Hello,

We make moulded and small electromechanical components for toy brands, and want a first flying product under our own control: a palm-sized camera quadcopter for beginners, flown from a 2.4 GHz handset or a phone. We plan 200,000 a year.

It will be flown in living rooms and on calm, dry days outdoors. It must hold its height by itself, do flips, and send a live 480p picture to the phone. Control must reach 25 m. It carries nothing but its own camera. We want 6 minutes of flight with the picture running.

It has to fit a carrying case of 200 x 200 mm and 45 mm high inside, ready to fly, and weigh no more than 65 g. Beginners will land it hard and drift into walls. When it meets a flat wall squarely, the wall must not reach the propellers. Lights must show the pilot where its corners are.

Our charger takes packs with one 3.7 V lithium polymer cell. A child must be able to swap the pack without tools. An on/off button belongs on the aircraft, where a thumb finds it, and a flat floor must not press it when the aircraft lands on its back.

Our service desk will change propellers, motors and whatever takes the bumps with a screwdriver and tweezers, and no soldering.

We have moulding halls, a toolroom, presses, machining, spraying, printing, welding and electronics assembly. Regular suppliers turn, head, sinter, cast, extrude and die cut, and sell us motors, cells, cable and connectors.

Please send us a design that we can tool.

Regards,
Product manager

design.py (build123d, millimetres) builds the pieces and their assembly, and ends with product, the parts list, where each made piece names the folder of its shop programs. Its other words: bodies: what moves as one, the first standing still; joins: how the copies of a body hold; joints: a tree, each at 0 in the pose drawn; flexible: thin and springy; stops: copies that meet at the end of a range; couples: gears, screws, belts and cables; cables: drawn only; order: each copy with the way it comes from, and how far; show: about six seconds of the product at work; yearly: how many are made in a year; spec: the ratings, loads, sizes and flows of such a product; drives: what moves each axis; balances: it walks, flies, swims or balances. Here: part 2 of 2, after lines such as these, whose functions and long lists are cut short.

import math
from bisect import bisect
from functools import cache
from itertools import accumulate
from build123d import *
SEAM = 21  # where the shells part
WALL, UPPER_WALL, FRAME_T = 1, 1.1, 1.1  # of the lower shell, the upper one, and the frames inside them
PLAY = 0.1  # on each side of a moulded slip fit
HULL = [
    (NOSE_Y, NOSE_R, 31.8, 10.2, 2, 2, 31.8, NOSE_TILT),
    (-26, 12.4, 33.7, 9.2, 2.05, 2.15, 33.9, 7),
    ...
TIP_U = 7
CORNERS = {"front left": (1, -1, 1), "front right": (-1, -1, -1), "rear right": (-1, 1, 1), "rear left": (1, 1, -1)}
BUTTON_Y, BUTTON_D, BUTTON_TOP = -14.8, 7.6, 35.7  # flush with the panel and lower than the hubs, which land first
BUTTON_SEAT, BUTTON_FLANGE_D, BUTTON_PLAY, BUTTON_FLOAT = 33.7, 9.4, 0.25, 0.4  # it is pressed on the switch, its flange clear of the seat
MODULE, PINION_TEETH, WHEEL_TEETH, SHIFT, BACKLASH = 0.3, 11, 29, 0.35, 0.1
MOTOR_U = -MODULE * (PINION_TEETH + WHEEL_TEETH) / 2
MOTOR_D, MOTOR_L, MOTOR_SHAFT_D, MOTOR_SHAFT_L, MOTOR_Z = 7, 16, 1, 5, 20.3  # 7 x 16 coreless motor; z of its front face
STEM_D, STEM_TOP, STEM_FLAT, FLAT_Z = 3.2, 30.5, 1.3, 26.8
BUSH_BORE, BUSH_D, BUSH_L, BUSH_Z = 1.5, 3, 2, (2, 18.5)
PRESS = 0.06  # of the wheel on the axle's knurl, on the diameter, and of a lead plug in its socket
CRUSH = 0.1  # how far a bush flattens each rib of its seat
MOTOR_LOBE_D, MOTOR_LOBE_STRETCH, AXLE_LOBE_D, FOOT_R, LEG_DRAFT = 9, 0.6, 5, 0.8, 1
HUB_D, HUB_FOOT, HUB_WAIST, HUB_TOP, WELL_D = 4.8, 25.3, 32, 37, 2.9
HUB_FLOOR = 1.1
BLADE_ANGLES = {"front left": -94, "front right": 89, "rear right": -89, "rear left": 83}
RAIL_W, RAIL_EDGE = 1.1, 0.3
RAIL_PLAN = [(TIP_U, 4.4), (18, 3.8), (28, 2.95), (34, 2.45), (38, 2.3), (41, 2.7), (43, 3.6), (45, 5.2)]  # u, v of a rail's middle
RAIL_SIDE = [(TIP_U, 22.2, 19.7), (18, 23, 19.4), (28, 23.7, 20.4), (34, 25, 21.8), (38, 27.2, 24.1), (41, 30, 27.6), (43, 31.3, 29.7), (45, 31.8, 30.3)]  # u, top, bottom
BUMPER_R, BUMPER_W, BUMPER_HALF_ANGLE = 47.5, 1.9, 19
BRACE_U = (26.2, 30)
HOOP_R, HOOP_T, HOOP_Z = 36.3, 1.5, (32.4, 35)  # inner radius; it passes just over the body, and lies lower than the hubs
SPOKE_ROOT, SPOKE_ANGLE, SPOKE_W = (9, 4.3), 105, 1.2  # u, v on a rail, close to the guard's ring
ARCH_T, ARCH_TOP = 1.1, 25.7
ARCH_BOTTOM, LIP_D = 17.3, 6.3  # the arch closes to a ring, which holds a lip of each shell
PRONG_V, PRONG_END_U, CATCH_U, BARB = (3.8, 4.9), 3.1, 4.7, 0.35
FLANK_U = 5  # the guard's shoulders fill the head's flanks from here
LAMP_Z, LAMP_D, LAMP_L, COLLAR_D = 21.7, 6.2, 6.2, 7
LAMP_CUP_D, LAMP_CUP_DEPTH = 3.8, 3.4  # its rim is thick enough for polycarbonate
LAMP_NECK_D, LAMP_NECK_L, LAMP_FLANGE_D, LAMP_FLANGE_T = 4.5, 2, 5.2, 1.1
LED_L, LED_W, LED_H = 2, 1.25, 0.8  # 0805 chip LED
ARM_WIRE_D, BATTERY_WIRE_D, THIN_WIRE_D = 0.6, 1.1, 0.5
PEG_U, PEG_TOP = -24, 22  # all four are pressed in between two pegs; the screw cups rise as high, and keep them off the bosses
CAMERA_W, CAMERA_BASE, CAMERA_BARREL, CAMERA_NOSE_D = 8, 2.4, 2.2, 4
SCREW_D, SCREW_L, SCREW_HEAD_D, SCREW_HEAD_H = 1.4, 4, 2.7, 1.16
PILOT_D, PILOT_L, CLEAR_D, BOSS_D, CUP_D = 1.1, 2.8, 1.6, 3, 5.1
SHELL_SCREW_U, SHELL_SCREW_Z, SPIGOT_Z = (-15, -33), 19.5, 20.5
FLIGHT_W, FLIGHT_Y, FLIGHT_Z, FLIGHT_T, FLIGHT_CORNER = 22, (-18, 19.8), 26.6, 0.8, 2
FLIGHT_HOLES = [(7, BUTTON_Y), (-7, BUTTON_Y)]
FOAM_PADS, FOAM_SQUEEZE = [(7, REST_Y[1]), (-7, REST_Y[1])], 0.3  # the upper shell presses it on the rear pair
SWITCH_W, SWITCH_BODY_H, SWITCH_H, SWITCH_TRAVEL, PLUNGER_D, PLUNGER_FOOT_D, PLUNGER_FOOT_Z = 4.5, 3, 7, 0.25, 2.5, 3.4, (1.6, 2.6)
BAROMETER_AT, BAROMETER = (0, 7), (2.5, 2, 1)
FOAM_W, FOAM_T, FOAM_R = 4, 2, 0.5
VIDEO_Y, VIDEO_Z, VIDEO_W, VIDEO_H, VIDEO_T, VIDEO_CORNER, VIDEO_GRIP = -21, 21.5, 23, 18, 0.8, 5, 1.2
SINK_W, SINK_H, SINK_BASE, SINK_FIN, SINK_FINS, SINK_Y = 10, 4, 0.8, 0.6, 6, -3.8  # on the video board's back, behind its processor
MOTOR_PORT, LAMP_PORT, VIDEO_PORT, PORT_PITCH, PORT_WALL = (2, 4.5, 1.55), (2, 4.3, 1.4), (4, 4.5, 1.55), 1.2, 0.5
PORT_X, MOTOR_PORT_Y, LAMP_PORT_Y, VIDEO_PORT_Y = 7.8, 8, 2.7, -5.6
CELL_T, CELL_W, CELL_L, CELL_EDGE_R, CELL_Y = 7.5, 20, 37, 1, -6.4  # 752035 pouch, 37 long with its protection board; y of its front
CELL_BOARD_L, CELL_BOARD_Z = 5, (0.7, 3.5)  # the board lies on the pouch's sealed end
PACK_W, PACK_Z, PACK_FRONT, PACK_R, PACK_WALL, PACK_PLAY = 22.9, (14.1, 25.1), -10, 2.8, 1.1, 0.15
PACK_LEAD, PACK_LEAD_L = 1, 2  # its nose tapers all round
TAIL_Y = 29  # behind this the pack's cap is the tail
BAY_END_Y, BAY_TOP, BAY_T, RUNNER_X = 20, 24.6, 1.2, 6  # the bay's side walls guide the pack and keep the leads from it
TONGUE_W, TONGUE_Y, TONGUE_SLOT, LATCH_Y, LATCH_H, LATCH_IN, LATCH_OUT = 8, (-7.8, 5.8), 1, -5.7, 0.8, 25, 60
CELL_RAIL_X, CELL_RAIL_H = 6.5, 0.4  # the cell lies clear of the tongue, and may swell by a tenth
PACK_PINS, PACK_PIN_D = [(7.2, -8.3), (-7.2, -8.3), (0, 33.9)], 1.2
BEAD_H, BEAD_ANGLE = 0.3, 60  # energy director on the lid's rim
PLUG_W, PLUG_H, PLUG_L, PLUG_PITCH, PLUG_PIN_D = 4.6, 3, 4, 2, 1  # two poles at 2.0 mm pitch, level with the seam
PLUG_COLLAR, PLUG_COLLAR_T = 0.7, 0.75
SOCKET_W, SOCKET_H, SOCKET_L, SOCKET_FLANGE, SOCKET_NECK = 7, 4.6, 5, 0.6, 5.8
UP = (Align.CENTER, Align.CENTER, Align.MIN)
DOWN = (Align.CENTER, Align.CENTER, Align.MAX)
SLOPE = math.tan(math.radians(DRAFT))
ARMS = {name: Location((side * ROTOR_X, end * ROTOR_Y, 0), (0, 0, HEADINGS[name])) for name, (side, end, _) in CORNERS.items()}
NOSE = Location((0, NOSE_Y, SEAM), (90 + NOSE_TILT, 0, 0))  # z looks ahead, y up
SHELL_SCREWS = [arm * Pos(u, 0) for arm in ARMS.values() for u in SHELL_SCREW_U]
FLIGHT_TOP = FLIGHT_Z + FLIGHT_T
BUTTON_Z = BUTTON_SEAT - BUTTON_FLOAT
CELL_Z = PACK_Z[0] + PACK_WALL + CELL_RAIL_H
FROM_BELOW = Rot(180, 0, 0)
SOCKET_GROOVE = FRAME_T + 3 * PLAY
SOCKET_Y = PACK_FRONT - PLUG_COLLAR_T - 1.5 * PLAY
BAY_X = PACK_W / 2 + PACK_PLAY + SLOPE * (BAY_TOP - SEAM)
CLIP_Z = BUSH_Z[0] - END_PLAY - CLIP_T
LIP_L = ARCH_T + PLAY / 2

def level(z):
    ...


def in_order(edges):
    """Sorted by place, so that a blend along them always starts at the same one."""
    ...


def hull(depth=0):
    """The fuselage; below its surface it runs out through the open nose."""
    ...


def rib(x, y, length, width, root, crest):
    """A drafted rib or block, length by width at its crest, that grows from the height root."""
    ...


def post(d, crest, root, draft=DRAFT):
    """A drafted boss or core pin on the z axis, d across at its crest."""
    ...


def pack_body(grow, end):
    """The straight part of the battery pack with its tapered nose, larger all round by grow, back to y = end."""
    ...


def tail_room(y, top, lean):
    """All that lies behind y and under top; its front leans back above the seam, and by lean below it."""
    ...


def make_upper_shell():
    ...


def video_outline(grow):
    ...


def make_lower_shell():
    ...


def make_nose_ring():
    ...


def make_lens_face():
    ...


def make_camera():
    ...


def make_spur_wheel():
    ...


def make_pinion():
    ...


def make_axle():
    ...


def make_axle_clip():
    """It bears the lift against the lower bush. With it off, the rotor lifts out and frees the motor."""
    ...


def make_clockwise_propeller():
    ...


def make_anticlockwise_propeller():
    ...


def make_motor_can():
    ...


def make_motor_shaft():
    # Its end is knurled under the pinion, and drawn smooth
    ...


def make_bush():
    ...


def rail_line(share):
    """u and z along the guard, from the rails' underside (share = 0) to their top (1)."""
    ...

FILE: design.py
@cache
def hoop():
    """It keeps fingers from the blades' sides; two posts on the rails and two spokes under the blades hold it."""
    low, high = HOOP_Z
    reach, turn, foot = HOOP_R + HOOP_T + 0.25, math.radians(SPOKE_ANGLE), 25
    with BuildPart() as part:
        with BuildSketch(level(low)):
            Circle(HOOP_R + HOOP_T)
            Circle(HOOP_R, mode=Mode.SUBTRACT)
        extrude(amount=high - low)
        fillet(part.edges().filter_by(GeomType.CIRCLE), RAIL_EDGE)
        with Locations(*[(HOOP_R + HOOP_T / 2, side * 2.35, foot) for side in (1, -1)]):  # the posts fill the gap over the rails, for the tool
            Box(HOOP_T + 0.5, 1.4, low + 1 - foot, align=UP)
        for side in (1, -1):
            root = (SPOKE_ROOT[0], side * SPOKE_ROOT[1], 0)
            way = Vector(reach * math.cos(turn), side * reach * math.sin(turn), 0) - Vector(root)
            end, post_start = way.length, way.length - HOOP_T - 0.55
            with BuildSketch(Plane(root, x_dir=way, z_dir=way.cross(Vector(0, 0, 1)))):
                Polygon((0, 20.2), (end, 28.5), (end, low + 1), (post_start, low + 1), (post_start, 30.3), (0, 21.8), align=None)
            extrude(amount=SPOKE_W / 2, both=True)
    return part.part


@cache
def make_guard():
    reach, (inner, outer), root, catch = BUMPER_R + BUMPER_W, PRONG_V, TIP_U + 0.05, CATCH_U - 1.5 * PLAY
    _, top, bottom = RAIL_SIDE[0]
    on_bumper = lambda v, r: (math.sqrt(r * r - v * v), v)
    with BuildPart() as side:
        with BuildSketch(Plane.XZ):
            with BuildLine():
                upper, lower = (Spline(*rail_line(share), tangents=[(1, 0), (1, 0)]) for share in (1, 0))
                Polyline(upper @ 1, (reach, (upper @ 1).Y), (reach, (lower @ 1).Y), lower @ 1)
                Polyline(upper @ 0, (0, top), (0, bottom), lower @ 0)
            make_face()
        extrude(amount=reach, both=True)
    with BuildPart() as guard:
        with BuildSketch(level(SEAM - 5)) as plan:
            with BuildLine():  # one rail, which spreads into the bumper
                inside = Spline(*[(u, v - RAIL_W / 2) for u, v in RAIL_PLAN[:-1]], (45.2, 4.3), on_bumper(4.6, BUMPER_R))
                outside = Spline(*[(u, v + RAIL_W / 2) for u, v in RAIL_PLAN[:-2]], (43, 4.5), (44.7, 6.9), on_bumper(12, BUMPER_R - 0.7))
                Line(inside @ 1, outside @ 1)
                Line(inside @ 0, outside @ 0)
            make_face()
            mirror(about=Plane.XZ)
            SlotArc(CenterArc((0, 0), BUMPER_R, -BUMPER_HALF_ANGLE, 2 * BUMPER_HALF_ANGLE, mode=Mode.PRIVATE), BUMPER_W)
            ends = [(BRACE_U[0], -3.1), (BRACE_U[1], 2.8)]
            Polygon(*[(u + way * RAIL_W * 0.55, v) for (u, v), way in zip(ends + ends[::-1], (1, 1, -1, -1))], align=None)
        extrude(amount=HUB_TOP)
        add(side.part, mode=Mode.INTERSECT)
        sheets = guard.faces().filter_by(lambda f: abs(f.normal_at().Z) > 0.1)
        rims = [e for e in sheets.edges() if e.center().X > TIP_U + 0.1 and sum(e in f.edges() for f in sheets) == 1]
        fillet(in_order(rims), RAIL_EDGE)
        with BuildSketch(level(bottom)):  # shoulders and barbed prongs; squeezing the rails spreads them and lets go
            Polygon((PRONG_END_U, inner + 0.1), (catch - 0.3, inner - BARB - 0.05), (catch, inner - BARB - 0.05), (catch, inner), (root, inner), (root, outer),
                    (root + ARCH_T, outer), (FLANK_U + 2 * PLAY, outer + 0.9), (FLANK_U + 2 * PLAY, outer - PLAY), (PRONG_END_U, outer - BARB), align=None)
            mirror(about=Plane.XZ)
        extrude(amount=top - bottom)
        with BuildSketch(Plane.YZ.offset(root)):  # the ring joins the rails, is the prongs' spring, and lets the guard on only one way up
            with BuildLine():
                ThreePointArc((outer, top), (0, ARCH_TOP), (-outer, top))
                ThreePointArc((outer, bottom), (0, ARCH_BOTTOM), (-outer, bottom))
                for v in (outer, -outer):
                    Line((v, bottom), (v, top))
            make_face()
            with Locations((0, LAMP_Z)):
                Circle((LIP_D + PLAY) / 2, mode=Mode.SUBTRACT)
        extrude(amount=ARCH_T)
        add(hoop())
    return guard.part


def led_pocket():
    """Open only downward: the flange stands between the LED and the spur wheel, and the leads leave under it."""
    back, width = LAMP_FLANGE_T - LAMP_NECK_L, LED_L + 3 * PLAY
    with BuildPart() as part:
        with BuildSketch(Plane.YZ):
            Polygon((LED_W / 2 + PLAY, LED_H), (-LAMP_D, LED_H), (-LAMP_D, -LAMP_NECK_L), (-1.5, -LAMP_NECK_L), (-1.5, back), (LED_W / 2 + PLAY, back), align=None)
        extrude(amount=width / 2, both=True)
    return part.part


@cache
def make_lamp_lens():
    """z points out of the arm from its tip, y is up."""
    shoulder = LIP_L + PLAY / 2
    with BuildPart() as lens:
        add(post(LAMP_D - 2 * SLOPE * (LAMP_L - shoulder), LAMP_L, shoulder))
        fillet(lens.edges().sort_by(Axis.Z)[-1], 0.3)
        add(post(LAMP_CUP_D, LAMP_L - LAMP_CUP_DEPTH, LAMP_L, LEG_DRAFT), mode=Mode.SUBTRACT)
        with Locations((0, 0, shoulder)):
            Cylinder(LAMP_NECK_D / 2, LAMP_NECK_L + shoulder, align=DOWN)
        with BuildSketch(level(-LAMP_NECK_L)):  # the flange behind the end wall, square below to clock the lens
            Circle(LAMP_FLANGE_D / 2)
            Rectangle(LAMP_FLANGE_D, LAMP_FLANGE_D / 2, align=(Align.CENTER, Align.MAX))
        extrude(amount=LAMP_FLANGE_T)
        add(led_pocket(), mode=Mode.SUBTRACT)
    return lens.part


@cache
def make_led():
    with BuildPart() as led:
        Box(LED_L, LED_W, LED_H / 2, align=UP)
        Box(0.7 * LED_L, LED_W, LED_H, align=UP)
    return led.part


# ================================================================ button and boards
@cache
def make_power_button():
    """z = 0 is the top of its flange."""
    high, seat, grip = BUTTON_TOP - BUTTON_Z, FLIGHT_TOP + SWITCH_H - BUTTON_Z, PLUNGER_D / 2 - CRUSH
    with BuildPart() as button:
        Cylinder(BUTTON_FLANGE_D / 2, 0.9, align=DOWN)
        Cylinder(BUTTON_D / 2, high, align=UP)
        fillet(button.edges().sort_by(Axis.Z)[-1], 0.5)
        with Locations((0, 0, high)):
            Cone(BUTTON_D / 2 - 1.4, BUTTON_D / 2 - 1.1, 0.15, align=DOWN, mode=Mode.SUBTRACT)  # finger dish
        add(post(BUTTON_D - 2 * WALL, seat, -1), mode=Mode.SUBTRACT)
        with BuildSketch(level(seat)), PolarLocations(grip, 4):  # crush ribs grip the switch's plunger
            Polygon((0, 0), (WALL / 2, -WALL / 2), (2, -WALL / 2), (2, WALL / 2), (WALL / 2, WALL / 2), align=None)
        extrude(amount=-2)
        with Locations((0, 0, seat - 2)):  # lead-in
            Cone(grip + 0.5, grip - 0.1, 0.6, align=UP, mode=Mode.SUBTRACT)
    return button.part


@cache
def make_switch_body():
    with BuildPart() as body:
        Box(SWITCH_W, SWITCH_W, SWITCH_BODY_H, align=UP)
        with GridLocations(SWITCH_W + 1.5, 3, 2, 2):
            Box(1.5, 0.6, 0.2, align=UP)
        with Locations((0, 0, PLUNGER_FOOT_Z[0] - SWITCH_TRAVEL)):
            Cylinder(PLUNGER_FOOT_D / 2 + 0.05, PLUNGER_FOOT_Z[1] - PLUNGER_FOOT_Z[0] + SWITCH_TRAVEL, align=UP, mode=Mode.SUBTRACT)
            Cylinder(PLUNGER_D / 2 + 0.05, SWITCH_BODY_H, align=UP, mode=Mode.SUBTRACT)
    return body.part


@cache
def make_switch_plunger():
    with BuildPart() as plunger:
        with Locations((0, 0, PLUNGER_FOOT_Z[0])):
            Cylinder(PLUNGER_FOOT_D / 2, PLUNGER_FOOT_Z[1] - PLUNGER_FOOT_Z[0], align=UP)
            Cylinder(PLUNGER_D / 2, SWITCH_H - PLUNGER_FOOT_Z[0], align=UP)
        chamfer(plunger.edges().sort_by(Axis.Z)[-1], 0.15)
    return plunger.part


@cache
def make_flight_board():
    with BuildPart() as board:
        with BuildSketch():
            with Locations((0, sum(FLIGHT_Y) / 2)):
                RectangleRounded(FLIGHT_W, FLIGHT_Y[1] - FLIGHT_Y[0], FLIGHT_CORNER)
            with Locations(*FLIGHT_HOLES):
                Circle(CLEAR_D / 2, mode=Mode.SUBTRACT)
        extrude(amount=FLIGHT_T)
    return board.part


@cache
def make_video_board():
    """Its top looks ahead."""
    with BuildPart() as board:
        with BuildSketch():
            Polygon(*video_outline(0), align=None)
        extrude(amount=VIDEO_T)
    return board.part


@cache
def make_heat_sink():
    """Its fins run along y."""
    with BuildPart() as sink:
        Box(SINK_W, SINK_W, SINK_BASE, align=UP)
        with GridLocations((SINK_W - SINK_FIN) / (SINK_FINS - 1), 0, SINK_FINS, 1):
            Box(SINK_FIN, SINK_W, SINK_H, align=UP)
    return sink.part


def port_outline(port, tight):
    """A lead plug from above; its leads leave toward -y, and two ears key it, grip the socket and take the leads' pull."""
    poles, length, _ = port
    width = PORT_PITCH * poles + 0.4
    with BuildSketch() as outline:
        with Locations((0, -length / 2)):
            Rectangle(width, length - PORT_WALL, align=(Align.CENTER, Align.MIN))
        Rectangle(width + 0.6 + tight, 1)
    return outline.sketch


def lead_plug(port, tight=PRESS):
    with BuildPart() as plug:
        with BuildSketch(level(PORT_WALL / 2)):
            add(port_outline(port, tight))
        extrude(amount=port[2] - PORT_WALL / 2)
    return plug.part


def lead_socket(port):
    # Its contacts are left off
    poles, length, height = port
    with BuildPart() as socket:
        Box(PORT_PITCH * poles + 1.8, length, height, align=UP)
        add(lead_plug(port, 0), mode=Mode.SUBTRACT)
        with BuildSketch(level(height - 0.3)), Locations((0, -PORT_WALL)):  # lead-in
            Rectangle(PORT_PITCH * poles + 0.4, length)
        extrude(amount=0.3, taper=-35, mode=Mode.SUBTRACT)
    return socket.part


@cache
def make_motor_plug():
    return lead_plug(MOTOR_PORT)


@cache
def make_motor_socket():
    return lead_socket(MOTOR_PORT)


@cache
def make_lamp_plug():
    return lead_plug(LAMP_PORT)


@cache
def make_lamp_socket():
    return lead_socket(LAMP_PORT)


@cache
def make_video_plug():
    return lead_plug(VIDEO_PORT)


@cache
def make_video_socket():
    return lead_socket(VIDEO_PORT)


@cache
def make_barometer():
    with BuildPart() as sensor:
        Box(*BAROMETER, align=UP)
        with Locations((0.7, 0.5, BAROMETER[2])):
            Hole(0.15, 0.3)
    return sensor.part


@cache
def make_foam_pad():
    with BuildPart() as foam:
        with BuildSketch():
            RectangleRounded(FOAM_W, FOAM_W, FOAM_R)
        extrude(amount=FOAM_T)
    return foam.part


@cache
def make_screw():
    with BuildPart() as screw:
        with BuildSketch(Plane.XZ) as section:
            Polygon((0, -SCREW_L), (0.15, -SCREW_L), (SCREW_D / 2, 0.8 * SCREW_D - SCREW_L), (SCREW_D / 2, 0), (SCREW_HEAD_D / 2, 0), (SCREW_HEAD_D / 2, SCREW_HEAD_H), (0, SCREW_HEAD_H), align=None)
            fillet(section.vertices().group_by(Axis.X)[-1].sort_by(Axis.Y)[-1], 0.5)
        revolve(axis=Axis.Z)
        with BuildSketch(level(SCREW_HEAD_H)):  # cross recess
            Rectangle(1.5, 0.35)
            Rectangle(0.35, 1.5)
        extrude(amount=-0.7, mode=Mode.SUBTRACT)
    return screw.part


# ================================================================ battery pack
def pack_room(depth):
    """What lies depth under the outside of the pack."""
    with BuildPart() as room:
        add([pack_body(-depth, TAIL_Y + 2), tail_room(TAIL_Y + PACK_PLAY + depth, PACK_Z[1] - depth, 1)])
        add(hull(depth), mode=Mode.INTERSECT)
    return room.part


def plug_hole():
    """For the plug's neck, half in the tray and half in the lid."""
    with BuildPart() as part, Locations((0, PACK_FRONT, SEAM)):
        Box(PLUG_W + 2 * PLAY, 2 * PACK_WALL + 0.4, PLUG_H + 2 * PLAY)
    return part.part


@cache
def pack_case():
    """Both halves as one hollow body; the cap follows the fuselage."""
    with BuildPart() as room:
        add(pack_room(PACK_WALL))
        with Locations(*PACK_PINS):
            add([post(BOSS_D + 2 * PLAY, SEAM, z) for z in (PACK_Z[0] - 4, PACK_Z[1])], mode=Mode.SUBTRACT)
    with BuildPart() as case:
        add(hull())
        add(tail_room(TAIL_Y + PACK_PLAY, PACK_Z[1], 1), mode=Mode.INTERSECT)
        add(pack_body(0, TAIL_Y + 0.5))
        add(rib(0, TAIL_Y + 2.2, 8, 1.2, PACK_Z[0] - 1, HULL[3][3] + 0.5))  # finger grip
        add([room.part, plug_hole()], mode=Mode.SUBTRACT)
    return case.part


@cache
def make_battery_tray():
    front, root = TONGUE_Y
    with BuildPart() as tray:
        add(pack_case())
        split(bisect_by=level(SEAM), keep=Keep.BOTTOM)
        add([rib(x, (root + TAIL_Y - 2) / 2, 1.5, TAIL_Y - 2 - root, PACK_Z[0] + PACK_WALL / 2, CELL_Z) for x in (CELL_RAIL_X, -CELL_RAIL_X)])
        with BuildSketch(level(PACK_Z[0])), Locations((0, root)):  # frees the latch's tongue
            Rectangle(TONGUE_W + 2 * TONGUE_SLOT, root - front + TONGUE_SLOT, align=(Align.CENTER, Align.MAX))
            Rectangle(TONGUE_W, root - front, align=(Align.CENTER, Align.MAX), mode=Mode.SUBTRACT)
        extrude(amount=PACK_WALL + PACK_LEAD / 2, mode=Mode.SUBTRACT)
        with BuildSketch(Plane.YZ), Locations((LATCH_Y, PACK_Z[0])):  # it clicks home under about 3 N and pulls out at 8 to 10
            way_in, way_out = (LATCH_H / math.tan(math.radians(angle)) for angle in (LATCH_IN, LATCH_OUT))
            Polygon((-0.2 - way_in, 0), (-0.2, -LATCH_H), (0, -LATCH_H), (way_out, 0), align=None)
        extrude(amount=TONGUE_W / 2, both=True)
        with Locations(*[(x, y, SEAM) for x, y in PACK_PINS]):
            Hole(PACK_PIN_D / 2 + PLAY, 2)
    return tray.part


def weld_bead():
    """The energy director along the middle of the lid's rim, as moulded: the horn melts it into the tray's rim."""
    middle, half = (PACK_W - PACK_WALL) / 2, BEAD_H * math.tan(math.radians(BEAD_ANGLE / 2))
    runs = [((middle, PACK_FRONT + PACK_LEAD_L), (middle, TAIL_Y)), ((PLUG_W / 2 + 0.5, PACK_FRONT + PACK_WALL / 2), (middle - PACK_LEAD, PACK_FRONT + PACK_WALL / 2))]
    tail = [(width - 0.7 * PACK_WALL / 2, y - 0.8 * PACK_WALL / 2) for y, width, *_ in HULL[-3:]]
    with BuildPart() as part:
        for a, b in runs + list(zip(tail, tail[1:])):
            way = Vector(b) - Vector(a)
            with BuildSketch(Plane((*a, SEAM), x_dir=Vector(0, 0, 1).cross(way), z_dir=way)):
                Polygon((-half, 0), (0, -BEAD_H), (half, 0), (0, BEAD_H), align=None)
            extrude(amount=way.length - PLAY)
        mirror(about=Plane.YZ)
    return part.part


@cache
def make_battery_lid():
    with BuildPart() as lid:
        add(pack_case())
        split(bisect_by=level(SEAM), keep=Keep.TOP)
        with Locations(*[(x, y, SEAM) for x, y in PACK_PINS]):  # pins locate the halves for ultrasonic welding
            Cylinder(PACK_PIN_D / 2, 1.6, align=DOWN)
        chamfer(lid.edges().group_by(Axis.Z)[0], 0.2)
        add(weld_bead())
    return lid.part


@cache
def make_cell():
    """y runs back from the protection board's end."""
    low, high = CELL_BOARD_Z
    with BuildPart() as cell:
        with Locations((0, CELL_BOARD_L, 0)):
            Box(CELL_W, CELL_L - CELL_BOARD_L, CELL_T, align=(Align.CENTER, Align.MIN, Align.MIN))
        fillet(cell.edges(), CELL_EDGE_R)
        with Locations((0, 0, low)):
            Box(CELL_W - 1.5, CELL_BOARD_L + CELL_EDGE_R, high - low, align=(Align.CENTER, Align.MIN, Align.MIN))
    return cell.part


def plug_nose(play):
    """The plug's section, keyed by two cut corners, in the plane of the pack's front."""
    with BuildSketch() as nose:
        Rectangle(PLUG_W + 2 * play, PLUG_H + 2 * play)
        chamfer(nose.vertices().group_by(Axis.Y)[-1], 0.7)
    return nose.sketch


@cache
def make_battery_plug():
    """y = 0 is the pack's front. Its wall lies between two collars: the outer one takes the push, the inner one the pull."""
    outer, inner = -PLAY / 2 - PLUG_COLLAR_T, PACK_WALL + PLAY / 2
    with BuildPart() as plug:
        with BuildSketch(Plane.XZ.offset(-outer)):
            add(plug_nose(0))
        extrude(amount=PLUG_L)
        chamfer(plug.faces().sort_by(Axis.Y)[0].edges(), 0.3)
        with Locations((0, PACK_WALL / 2, 0)):
            Box(PLUG_W, PACK_WALL + PLAY, PLUG_H)
        with Locations((0, outer, 0), (0, inner, 0)):
            Box(PLUG_W + 2 * PLUG_COLLAR, PLUG_COLLAR_T, PLUG_H + 2 * PLUG_COLLAR, align=(Align.CENTER, Align.MIN, Align.CENTER))
        with BuildSketch(Plane.XZ.offset(PLUG_L - outer)), GridLocations(PLUG_PITCH, 0, 2, 1):
            Circle(PLUG_PIN_D / 2)
        extrude(amount=-PLUG_L + 0.5, mode=Mode.SUBTRACT)
    return plug.part


@cache
def make_battery_socket():
    """It hangs under the flight board, whose screws keep it down in the bulkhead."""
    # Its two legs, which are soldered through the board, are left off
    with BuildPart() as socket:
        with BuildSketch(Plane.XZ):
            Rectangle(SOCKET_W, SOCKET_H)
        extrude(amount=SOCKET_L)
        with Locations(*[(side * SOCKET_NECK, -SOCKET_FLANGE - SOCKET_GROOVE / 2, 0) for side in (1, -1)]):  # grooves for the bulkhead
            Box(SOCKET_NECK, SOCKET_GROOVE, SOCKET_H, mode=Mode.SUBTRACT)
        chamfer(socket.faces().sort_by(Axis.Z)[0].edges().filter_by(lambda e: abs(e.center().Y + SOCKET_FLANGE + SOCKET_GROOVE / 2) < SOCKET_GROOVE * 0.6), 0.3)
        with Locations((0, 0.5, SOCKET_H / 2)):
            Box(PLUG_W, SOCKET_L - 1.5, FLIGHT_Z - SEAM - SOCKET_H / 2, align=(Align.CENTER, Align.MAX, Align.MIN))
        with BuildSketch(Plane.XZ):
            add(plug_nose(0.05))
        extrude(amount=PLUG_L, mode=Mode.SUBTRACT)
        with BuildSketch(Plane.XZ):  # lead-in
            add(plug_nose(0.45))
        extrude(amount=0.5, taper=45, mode=Mode.SUBTRACT)
        with BuildSketch(Plane.XZ.offset(PLUG_L)), GridLocations(PLUG_PITCH, 0, 2, 1):
            Circle(PLUG_PIN_D / 2)
        extrude(amount=-PLUG_L + 1)
    return socket.part


# ================================================================ assembly
ROTORS = {name: ARMS[name] * Rot(0, 0, angle) for name, angle in BLADE_ANGLES.items()}
RATIO = WHEEL_TEETH / PINION_TEETH
PINIONS = {name: ARMS[name] * Pos(MOTOR_U, 0) * Rot(0, 0, (180 - angle) * RATIO + 180 / PINION_TEETH) for name, angle in BLADE_ANGLES.items()}
LAMPS = [arm * Location(Plane((TIP_U, 0, LAMP_Z), x_dir=(0, 1, 0), z_dir=(1, 0, 0))) for arm in ARMS.values()]
VIDEO = Location((0, VIDEO_Y + VIDEO_T / 2, VIDEO_Z), (90, 0, 0))
MOTOR_PORTS, LAMP_PORTS = ({name: Location((side * PORT_X, end * y, FLIGHT_TOP), (0, 0, side * 90)) for name, (side, end, _) in CORNERS.items()} for y in (MOTOR_PORT_Y, LAMP_PORT_Y))
VIDEO_PORT_AT = Pos(0, VIDEO_PORT_Y, FLIGHT_TOP)

if __name__ == "__main__":
    assembly = Compound(children=[
        Location() * make_lower_shell(),  # Lower shell-1
        Location() * make_upper_shell(),  # Upper shell-1
        NOSE * make_nose_ring(),  # Nose ring-1
        NOSE * make_lens_face(),  # Lens face-1
        NOSE * make_camera(),  # Camera-1
        Pos(0, BUTTON_Y, BUTTON_Z) * make_power_button(),  # Power button-1
        *[arm * make_guard() for arm in ARMS.values()],  # Guard
        *[lamp * make_lamp_lens() for lamp in LAMPS],  # Lamp lens
        *[lamp * make_led() for lamp in LAMPS],  # LED
        *[arm * Pos(MOTOR_U, 0, MOTOR_Z) * make_motor_can() for arm in ARMS.values()],  # Motor can
        *[place * Pos(0, 0, MOTOR_Z) * make_motor_shaft() for place in PINIONS.values()],  # Motor shaft
        *[place * make_pinion() for place in PINIONS.values()],  # Pinion
        *[arm * Pos(0, 0, z) * make_bush() for z in BUSH_Z for arm in ARMS.values()],  # Bush
        *[rotor * make_axle() for rotor in ROTORS.values()],  # Axle
        *[rotor * Pos(0, 0, CLIP_Z) * make_axle_clip() for rotor in ROTORS.values()],  # Axle clip
        *[rotor * make_spur_wheel() for rotor in ROTORS.values()],  # Spur wheel
        *[ROTORS[name] * make_clockwise_propeller() for name in ("front left", "rear right")],  # Clockwise propeller
        *[ROTORS[name] * make_anticlockwise_propeller() for name in ("front right", "rear left")],  # Anticlockwise propeller
        *[rotor * Pos(0, 0, STEM_TOP + HUB_FLOOR) * make_screw() for rotor in ROTORS.values()],  # Propeller screw
        *[place * Pos(0, 0, SHELL_SCREW_Z) * FROM_BELOW * make_screw() for place in SHELL_SCREWS],  # Shell screw
        *[Pos(x, y, FLIGHT_TOP) * make_screw() for x, y in FLIGHT_HOLES],  # Board screw
        Pos(0, 0, FLIGHT_Z) * make_flight_board(),  # Flight board-1
        Pos(0, BUTTON_Y, FLIGHT_TOP) * make_switch_body(),  # Switch body-1
        Pos(0, BUTTON_Y, FLIGHT_TOP) * make_switch_plunger(),  # Switch plunger-1
        Pos(*BAROMETER_AT, FLIGHT_TOP) * make_barometer(),  # Barometer-1
        Pos(*BAROMETER_AT, FLIGHT_TOP + BAROMETER[2]) * make_foam_pad(),  # Foam pad-1
        *[Pos(x, y, FLIGHT_TOP) * make_foam_pad() for x, y in FOAM_PADS],  # Foam pad
        *[place * make_motor_socket() for place in MOTOR_PORTS.values()],  # Motor socket
        *[place * make_motor_plug() for place in MOTOR_PORTS.values()],  # Motor plug
        *[place * make_lamp_socket() for place in LAMP_PORTS.values()],  # Lamp socket
        *[place * make_lamp_plug() for place in LAMP_PORTS.values()],  # Lamp plug
        VIDEO_PORT_AT * make_video_socket(),  # Video socket-1
        VIDEO_PORT_AT * make_video_plug(),  # Video plug-1
        VIDEO * make_video_board(),  # Video board-1
        VIDEO * Pos(0, SINK_Y) * FROM_BELOW * make_heat_sink(),  # Heat sink-1
        Pos(0, SOCKET_Y, SEAM) * make_battery_socket(),  # Battery socket-1
        Location() * make_battery_tray(),  # Battery tray-1
        Location() * make_battery_lid(),  # Battery lid-1
        Pos(0, CELL_Y, CELL_Z) * make_cell(),  # Cell-1
        Pos(0, PACK_FRONT, SEAM) * make_battery_plug(),  # Battery plug-1
    ])


# ================================================================ wiring
# Solder holes of the boards, in each board's own x and y, and the mouth of the camera's connector
BATTERY_PADS = [(side * PLUG_PITCH / 2, -11.3) for side in (1, -1)]  # plus, minus: for the legs of the battery socket
LINK_PADS = [(-9.7 + 1.27 * k, -1.2) for k in range(4)]  # on the video board: plus, minus, receive, transmit
RADIO_AERIAL_PAD, VIDEO_AERIAL_PAD, RIBBON_Y = (4.3, 18.5), (6.2, -7.2), 6.6
# The two leads of a pair along an arm, in u, v and z: one from each pole to the pegs, and on past the inner screw cup on the side of the waist
MOTOR_WAYS = [
    [(-5.7, -0.8, 4.7), (-6.3, -0.7, 3.2), (-7.8, -0.6, 2.6), (-9.25, -0.4, 3.2), (-9.83, -0.33, 4.5), (-9.83, -0.33, 5.9), (-9.9, -0.3, 16.5), (-9.85, -0.3, 18.2), (-10.5, -1.2, 19.9), (-12.4, -2.4, 20.5), (-15, -2.9, 20.5), (-18.9, -2.3, 20.4), (-23.1, -0.3, 20.5), (-24.8, -0.3, 20.4)],
    [(-5.7, 0.8, 4.7), (-6.3, 0.7, 3.2), (-7.8, 0.6, 2.6), (-9.25, 0.4, 3.2), (-9.83, 0.33, 4.5), (-9.83, 0.33, 5.9), (-9.9, 0.4, 16.5), (-9.85, 0.3, 18.3), (-10.7, -0.8, 20.4), (-12.9, -2.3, 21.1), (-15.5, -2.9, 21.1), (-17.9, -1.6, 21), (-23.3, 0.3, 20.3), (-24.8, 0.3, 20.4)],
]
LAMP_WAYS = [
    [(6.75, -0.6, 21.7), (6.7, -0.6, 21), (6.3, -0.5, 20), (4.8, 0.2, 18.9), (2.4, 1.9, 18.6), (0, 2.7, 18.7), (-1.5, 2.7, 18.8), (-3.2, 3.1, 19), (-6.2, 3.9, 19.5), (-10.5, 2.6, 20), (-15.3, 2.9, 20.3), (-18.1, 1.5, 19.9), (-23.3, -0.3, 19.8), (-25.3, -0.3, 19.8)],
    [(6.75, 0.6, 21.7), (6.7, 0.6, 21), (6.3, 0.6, 20), (4.8, 1, 19), (2.4, 2.6, 18.7), (0, 3.2, 18.8), (-1.6, 3.2, 19), (-3.2, 3.7, 19.1), (-6, 4.4, 19.7), (-10.4, 3.7, 20.3), (-15, 3, 21), (-18.8, 2.1, 20.8), (-22.6, 0.3, 19.8), (-25.3, 0.3, 19.8)],
]


def wire(d, colour, points, first, last):
    """A lead through the points, which leaves along first and arrives along last."""
    points = [Vector(p) for p in points]
    ways = [Vector(first), *((b - a).normalized() / (b - a).length + (c - b).normalized() / (c - b).length for a, b, c in zip(points, points[1:], points[2:])), Vector(last)]
    return {"d": d, "finish": f"{colour} pvc", "through": [["frame", [round(v, 2) for v in p], [round(v, 3) for v in w.normalized()]] for p, w in zip(points, ways)]}


def pole(place, port, k):
    """Where lead k enters its plug."""
    poles, length, height = port
    return (place * Pos(PORT_PITCH * (k - (poles - 1) / 2), -length / 2, height / 2 + 0.1)).position


def arm_leads(name):
    """The motor's pair and the lamp's: along the arm, outside the battery bay's wall, and up over the board's edge into their plugs."""
    side, end, hand = CORNERS[name]
    far, leads = SHELL_SCREW_U[1], []
    # Plus first. Red and blue mark a motor that turns clockwise, seen on its shaft; the spur stage reverses it, so it drives an anticlockwise rotor.
    motor_colours = ("white", "black") if hand > 0 else ("red", "blue")
    for ways, d, colours, place, port, z in ((MOTOR_WAYS, ARM_WIRE_D, motor_colours, MOTOR_PORTS[name], MOTOR_PORT, SEAM), (LAMP_WAYS, THIN_WIRE_D, ("black", "red"), LAMP_PORTS[name], LAMP_PORT, 20.3)):
        for k, way in enumerate(ways):
            lane = k if hand > 0 else 1 - k  # 0 runs next to the cup and the wall
            entry = pole(place, port, k)
            y, x = abs(entry.Y), BAY_X + BAY_T + 0.3 + d * lane
            arm = [*way, (far + 3.6, hand * (1.7 + 0.7 * lane), z - 0.2), (far, hand * (2.95 + 0.65 * lane), z)]
            bay = [(15.2 + 0.5 * lane, 14.6 - 0.4 * lane, z), (x + 0.15, 11.4 - 0.6 * lane, z), *[(x, y + 2.6, z)] * (y < LAMP_PORT_Y + 1), (x - 0.2 * lane, y + 0.7 - 0.3 * lane, z + 1.1), (BAY_X + BAY_T + 0.3, y, BAY_TOP - 0.6), (12.2, y, FLIGHT_Z + 0.5)]
            points = [(ARMS[name] * Pos(p)).position for p in arm] + [(side * x, end * y, z) for x, y, z in bay] + [entry]
            leads.append(wire(d, colours[k], points, (0, 0, -1), (-side, 0, 0)))
    return leads


def on_video_board(x, y, z=0):
    return (VIDEO * Pos(x, y, z)).position


def link_lead(k, colour):
    """From the video board's back, over the flight board's front edge, and between switch and screw to the plug."""
    start, lane, gap = on_video_board(*LINK_PADS[k]), -5 + 0.65 * k, FLIGHT_Y[0] - 0.7
    points = [start, (start.X, gap - 0.7, start.Z + 0.5), (start.X + 0.3, gap, start.Z + 2.6), (lane - 0.4, gap, FLIGHT_Z + 0.4), (lane, gap + 1.9, 29), (lane, -12.9 - 0.2 * k, 29), pole(VIDEO_PORT_AT, VIDEO_PORT, k)]
    return wire(THIN_WIRE_D, colour, points, (0, 1, 0), (0, 1, 0))


# One rail: the cell, 3.7 V, through its protection board and the plug into the socket under the flight board (9 A, 15 A peak); 3.1 A in hover, 4.8 A at full thrust.
# Motors: each by its own pair and plug (3 A) on one low-side MOSFET (5 A) with a freewheel diode, 1.1 A at full thrust and 3.3 A stalled. No brakes and no encoders.
# Under each MOSFET a shunt of 33 milliohms gives the controller that motor's current: it holds the mean under 1.5 A, which keeps the cell under its 8 A,
# and stops all four when one stays blocked for 50 ms.
# All leads lie in the lower shell and plug into the flight board from above, so the upper shell lifts off free and a motor comes out with its lead.
# 3.0 V, 30 mA from the flight board's regulator: controller, inertial sensor, barometer, radio, and the four lamps by a pair and plug each.
# Video board: cell voltage through a load switch on the flight board, 0.3 A, and a serial link by four leads and a plug; a buck-boost converter holds 3.3 V as the cell sags, and regulators give 2.8 V and 1.2 V.
# Its thermistor lowers the frame rate above 70 C. The camera's 24-way ribbon goes down into a connector at the board's top edge.
# The power button is the stop: the controller drops all gates, which resistors then hold low, opens the video board's load switch, and sleeps.
CABLES = [
    *[lead for name in CORNERS for lead in arm_leads(name)],
    *[wire(BATTERY_WIRE_D, colour, [(x, PACK_FRONT + PACK_WALL + PLUG_COLLAR_T, SEAM), (x, CELL_Y + 2, CELL_Z + CELL_BOARD_Z[1])], (0, 1, 0), (0, 0.6, -0.8)) for x, colour in ((PLUG_PITCH / 2, "red"), (-PLUG_PITCH / 2, "black"))],
    *[link_lead(k, colour) for k, colour in enumerate(("red", "black", "yellow", "white"))],
    wire(0.2, "amber", [(NOSE * Pos(0, CAMERA_W / 2, 0.15 - CAMERA_BARREL - CAMERA_BASE)).position, (0, -25.9, 29), (0, -24, 30.9), (0, -22.1, 29), on_video_board(0, RIBBON_Y, VIDEO_T + 0.7)], Plane(NOSE).y_dir, (0, 0, -1)),
    # Quarter-wave aerials of stiff wire: the receiver's along the back, the video transmitter's out in the front left arm
    wire(THIN_WIRE_D, "white", [(*RADIO_AERIAL_PAD, FLIGHT_TOP), (3.9, 15.5, 30.4), (3.6, 5, 32), (3.6, -9, 32)], (0, -0.2, 1), (0, -1, 0)),
    wire(THIN_WIRE_D, "grey", [on_video_board(*VIDEO_AERIAL_PAD, VIDEO_T), (6.3, -22.7, 14.7), (7, -23.5, 16.6), (9.3, -23.5, 20.6), (13.2, -23.3, 21.7), *[(ARMS["front left"] * Pos(u, v, 21.6)).position for u, v in ((-32.5, -3.05), (PEG_U, -2), (-20, -2.1))]],
         (0, -1, 0), Plane(ARMS["front left"]).x_dir),
]

NUMBERED = list(enumerate(CORNERS, 1))
PROPELLERS = {"front left": "Clockwise propeller-1", "rear right": "Clockwise propeller-2", "front right": "Anticlockwise propeller-1", "rear left": "Anticlockwise propeller-2"}
# Two motors are timed for each direction, and are listed under one name
MOTOR = "coreless motor 7 x 16, knurled shaft 1 x 5, 3.7 V, 50000 rpm, 1 ohm"
SWITCH = "tactile switch 4.5 x 4.5 x 7, surface mount, 2.6 N"
SCREW = {"bought": f"TAPPING {SCREW_D}x{SCREW_L}"}
WHITE = "white plastic"
PORTS = {"Motor": ("Molex Pico-EZmate, 2 poles, 1.2 mm pitch, 3 A", 4, 0.025), "Lamp": ("JST ACH, 2 poles, 1.2 mm pitch, 2 A", 4, 0.02), "Video": ("Molex Pico-EZmate, 4 poles, 1.2 mm pitch, 2 A", 1, 0.04)}  # series, copies, grams
ABOVE, BELOW = [0, 0, 1], [0, 0, -1]
AHEAD, NOSE_UP = Plane(NOSE).z_dir, Plane(NOSE).y_dir
OUTWARD = {name: Plane(arm).x_dir for name, arm in ARMS.items()}


def copies(name, count, first=1):
    return [f"{name}-{k}" for k in range(first, first + count)]


SOCKETS, PLUGS = ([copy for use, (_, count, _) in PORTS.items() for copy in copies(f"{use} {half}", count)] for half in ("socket", "plug"))

product = {
    "name": "Palm-sized Wi-Fi camera quadcopter",
    "yearly": 200000,
    "pieces": {
        "Lower shell": {"folder": "lower_shell", "material": "ABS", "finish": WHITE},
        "Upper shell": {"folder": "upper_shell", "material": "ABS", "finish": WHITE},
        "Nose ring": {"folder": "nose_ring", "material": "ABS", "finish": "#b8161c paint"},
        "Lens face": {"folder": "lens_face", "material": "PC", "finish": "#160d0d plastic"},
        "Power button": {"folder": "power_button", "material": "ABS", "finish": "#a8484a plastic"},
        "Guard": {"folder": "guard", "material": "PP", "finish": WHITE},
        "Lamp lens": {"folder": "lamp_lens", "material": "PC", "finish": "clear"},
        "Pinion": {"folder": "pinion", "material": "acetal (POM)", "finish": WHITE},
        "Spur wheel": {"folder": "spur_wheel", "material": "acetal (POM)", "finish": WHITE},
        "Axle": {"folder": "axle", "material": "stainless steel 304", "finish": "steel"},
        "Clockwise propeller": {"folder": "clockwise_propeller", "material": "PP", "finish": WHITE},
        "Anticlockwise propeller": {"folder": "anticlockwise_propeller", "material": "PP", "finish": WHITE},
        "Battery tray": {"folder": "battery_tray", "material": "ABS", "finish": WHITE},
        "Battery lid": {"folder": "battery_lid", "material": "ABS", "finish": WHITE},
        "Flight board": {"folder": "flight_board", "material": "FR4", "finish": "green"},
        "Video board": {"folder": "video_board", "material": "FR4", "finish": "green"},

        "Foam pad": {"folder": "foam_pad", "material": "foam", "finish": "black foam"},  # firm open-cell polyurethane
        "Motor can": {"bought": MOTOR, "material": "steel, nickel plated", "finish": "nickel", "grams": 2.6},
        "Motor shaft": {"bought": MOTOR, "material": "stainless steel", "finish": "steel", "grams": 0.15},
        "Bush": {"bought": "sintered bronze bush 1.5 x 3 x 2, oiled", "material": "sintered bronze", "finish": "bronze", "grams": 0.07},
        "Axle clip": {"bought": "retaining clip, slit washer 1.2 x 2.6 x 0.25, graphite-filled nylon", "material": "pa6", "finish": "black plastic", "grams": 0.002, "flexible": True},
        "LED": {"bought": "LED 0805, 2 V 5 mA, with leads", "material": "epoxy", "finish": "grey plastic", "grams": 0.01},
        "Heat sink": {"bought": "heat sink 10 x 10 x 4, with thermal tape", "material": "aluminium", "finish": "aluminium", "grams": 0.53},
        **{f"{use} {half}": {"bought": f"{half} {series}, keyed", "material": "pa6", "finish": finish, "grams": grams}
           for use, (series, _, grams) in PORTS.items() for half, finish in (("socket", "ivory plastic"), ("plug", "black plastic"))},
        "Camera": {"bought": "camera module OV2640, 8 x 8, fixed focus, 2.8 V 0.14 W, 24-way ribbon", "material": "plastic and glass", "finish": "black plastic", "grams": 0.5},
        "Switch body": {"bought": SWITCH, "material": "pa6", "finish": "black plastic", "grams": 0.12},
        "Switch plunger": {"bought": SWITCH, "material": "pom", "finish": "grey plastic", "grams": 0.02},
        "Barometer": {"bought": "pressure sensor BMP280, 3 V", "material": "steel", "finish": "nickel", "grams": 0.01},
        "Cell": {"bought": "lithium polymer pouch cell 752035, 3.7 V, 400 mAh, 20 C, with protection board and thermistor", "material": "foil pouch, lithium polymer", "finish": "silver foil", "grams": 10.5},
        # Plug and socket have the 1 mm round contacts of a BT2.0 pair; their housings follow no one catalogue
        "Battery plug": {"bought": "battery plug, 2 poles, 2.0 mm pitch, 9 A, 15 A peak, keyed, panel mount", "material": "pa6", "finish": "ivory plastic", "grams": 0.18},
        "Battery socket": {"bought": "battery socket, 2 poles, 2.0 mm pitch, 9 A, 15 A peak, keyed, right-angle board mount", "material": "pa6", "finish": "ivory plastic", "grams": 0.3},
        "Propeller screw": SCREW,
        "Shell screw": SCREW,
        "Board screw": SCREW,
    },
    "bodies": {
        "frame": ["Lower shell-1"],
        **{f"{name} rotor": [f"Spur wheel-{k}", f"Axle-{k}", f"Axle clip-{k}", PROPELLERS[name], f"Propeller screw-{k}"] for k, name in NUMBERED},
        **{f"{name} armature": [f"Motor shaft-{k}", f"Pinion-{k}"] for k, name in NUMBERED},
        "button": ["Power button-1", "Switch plunger-1"],
    },
    "joins": [
        *[[bush, "Lower shell-1", "press"] for bush in copies("Bush", 8)],
        *[join for k, _ in NUMBERED for join in (
            [f"Motor can-{k}", "Lower shell-1", "press"],
            [f"Pinion-{k}", f"Motor shaft-{k}", "press"],
            [f"Axle-{k}", f"Spur wheel-{k}", "press"],
            [f"Axle clip-{k}", f"Axle-{k}", "snap"],
            [f"LED-{k}", f"Lamp lens-{k}", "glue"],
            [f"Guard-{k}", "Lower shell-1", "snap"],
            [f"Guard-{k}", "Upper shell-1", "snap"],
        )],
        ["Lens face-1", "Nose ring-1", "glue"],
        ["Camera-1", "Lens face-1", "glue"],
        ["Heat sink-1", "Video board-1", "glue"],
        ["Power button-1", "Switch plunger-1", "press"],
        ["Battery socket-1", "Flight board-1", "solder"],
        *[join for socket, plug in zip(SOCKETS, PLUGS) for join in ([socket, "Flight board-1", "solder"], [plug, socket, "press"])],
        ["Switch body-1", "Flight board-1", "solder"],
        ["Barometer-1", "Flight board-1", "solder"],
        ["Foam pad-1", "Barometer-1", "glue"],  # one dot, at the end away from the port
        *[[pad, "Flight board-1", "glue"] for pad in copies("Foam pad", 2, 2)],
        ["Cell-1", "Battery tray-1", "glue"],  # double-sided tape on the rails
        ["Battery lid-1", "Battery tray-1", "weld"],
        ["Battery tray-1", "Lower shell-1", "snap"],
    ],
    "joints": [
        *[{"name": name, "type": "hinge", "on": "frame", "moves": f"{name} rotor", "at": (ARMS[name] * Pos(0, 0, BUSH_Z[1] + 1)).position, "axis": [0, 0, -hand]} for name, (_, _, hand) in CORNERS.items()],
        *[{"name": f"{name} motor", "type": "hinge", "on": "frame", "moves": f"{name} armature", "at": (ARMS[name] * Pos(MOTOR_U, 0, MOTOR_Z)).position, "axis": [0, 0, -hand]} for name, (_, _, hand) in CORNERS.items()],
        {"name": "power", "type": "slide", "on": "frame", "moves": "button", "at": [0, BUTTON_Y, FLIGHT_TOP + SWITCH_BODY_H], "axis": BELOW, "range": [0, SWITCH_TRAVEL]},
    ],
    "stops": [{"joint": "power", "at": at, "between": ["Switch plunger-1", "Switch body-1"]} for at in (0, SWITCH_TRAVEL)],
    "couples": [{"follows": f"{name} motor", "drive": name, "ratio": -RATIO, "between": [f"Pinion-{k}", f"Spur wheel-{k}"]} for k, name in NUMBERED],
    # The motor gives 0.5 mN m at 0.8 A and 2.3 stalled, through 29 : 11 at 92 %. A rotor takes 1.18 mN m in hover at 10,800 rpm; at 12,800 rpm the four lift 1.4 times the weight.
    "drives": [{"joint": name, "by": [f"Motor can-{k}", f"Motor shaft-{k}"], "rated": 0.0012, "peak": 0.0055, "speed": 76800, "brake": False} for k, name in NUMBERED],
    "balances": True,
    "cables": CABLES,
    "order": [
        {"put": ["Lower shell-1"]},
        {"put": copies("Bush", 4), "from": BELOW, "travel": 8},
        {"put": copies("Bush", 4, 5), "from": ABOVE, "travel": 8},
        *[step for k, name in NUMBERED for step in (
            {"group": f"{name} lamp", "steps": [{"put": [f"Lamp lens-{k}"]}, {"put": [f"LED-{k}"], "from": BELOW, "travel": 8}]},
            {"put": [f"@{name} lamp"], "from": ABOVE, "travel": 10},
            {"group": f"{name} drive", "steps": [{"put": [f"Motor can-{k}", f"Motor shaft-{k}"]}, {"put": [f"Pinion-{k}"], "from": ABOVE, "travel": 8}]},
            {"put": [f"@{name} drive"], "from": ABOVE, "travel": 22},
            {"group": f"{name} spindle", "steps": [{"put": [f"Axle-{k}"]}, {"put": [f"Spur wheel-{k}"], "from": ABOVE, "travel": 8}]},
            {"put": [f"@{name} spindle"], "from": ABOVE, "travel": 26},
        )],
        {"put": copies("Axle clip", 4), "from": BELOW, "travel": 5},
        {"group": "nose", "steps": [{"put": ["Nose ring-1"]}, {"put": ["Lens face-1"], "from": -AHEAD, "travel": 10}, {"put": ["Camera-1"], "from": -AHEAD, "travel": 10}]},
        {"put": ["@nose"], "from": NOSE_UP, "travel": 20},
        {"group": "video", "steps": [{"put": ["Video board-1"]}, {"put": ["Heat sink-1"], "from": [0, 1, 0], "travel": 8}]},
        {"put": ["@video"], "from": ABOVE, "travel": 20},  # the ribbon then goes into its connector from above
        {"group": "controller", "steps": [
            {"put": ["Flight board-1"]},
            {"put": ["Switch body-1", "Switch plunger-1"], "from": ABOVE, "travel": 6},
            {"put": ["Barometer-1", *SOCKETS], "from": ABOVE, "travel": 6},
            {"put": ["Battery socket-1"], "from": BELOW, "travel": 6},
            {"put": copies("Foam pad", 3), "from": ABOVE, "travel": 6},
        ]},
        {"put": ["@controller"], "from": ABOVE, "travel": 15},
        {"put": copies("Board screw", 2), "from": ABOVE, "travel": 12},
        {"put": PLUGS, "from": ABOVE, "travel": 4},
        {"put": ["Power button-1"], "from": ABOVE, "travel": 6},
        {"put": ["Upper shell-1"], "from": ABOVE, "travel": 20},
        {"put": copies("Shell screw", 8), "from": BELOW, "travel": 25},
        *[{"put": [f"Guard-{k}"], "from": OUTWARD[name], "travel": 14} for k, name in NUMBERED],
        {"put": list(PROPELLERS.values()), "from": ABOVE, "travel": 12},
        {"put": copies("Propeller screw", 4), "from": ABOVE, "travel": 12},
        {"group": "battery", "steps": [
            {"put": ["Battery tray-1"]},
            {"put": ["Cell-1"], "from": ABOVE, "travel": 10},
            {"put": ["Battery plug-1"], "from": ABOVE, "travel": 10},
            {"put": ["Battery lid-1"], "from": ABOVE, "travel": 10},
        ]},
        {"put": ["@battery"], "from": [0, 1, 0], "travel": 55},
    ],
    "show": [
        {"move": {"power": SWITCH_TRAVEL}, "seconds": 0.3},
        {"move": {"power": 0}, "light": True, "seconds": 0.3},
        {"move": {name: 360 for name in CORNERS}, "seconds": 1.2, "steady": True},
        {"move": {name: 3600 for name in CORNERS}, "seconds": 4, "steady": True},
    ],
    "spec": {"size": [176, 166, 37], "grams": 60, "volts": 3.7, "watts": 11.5, "run_hours": 0.1},
}
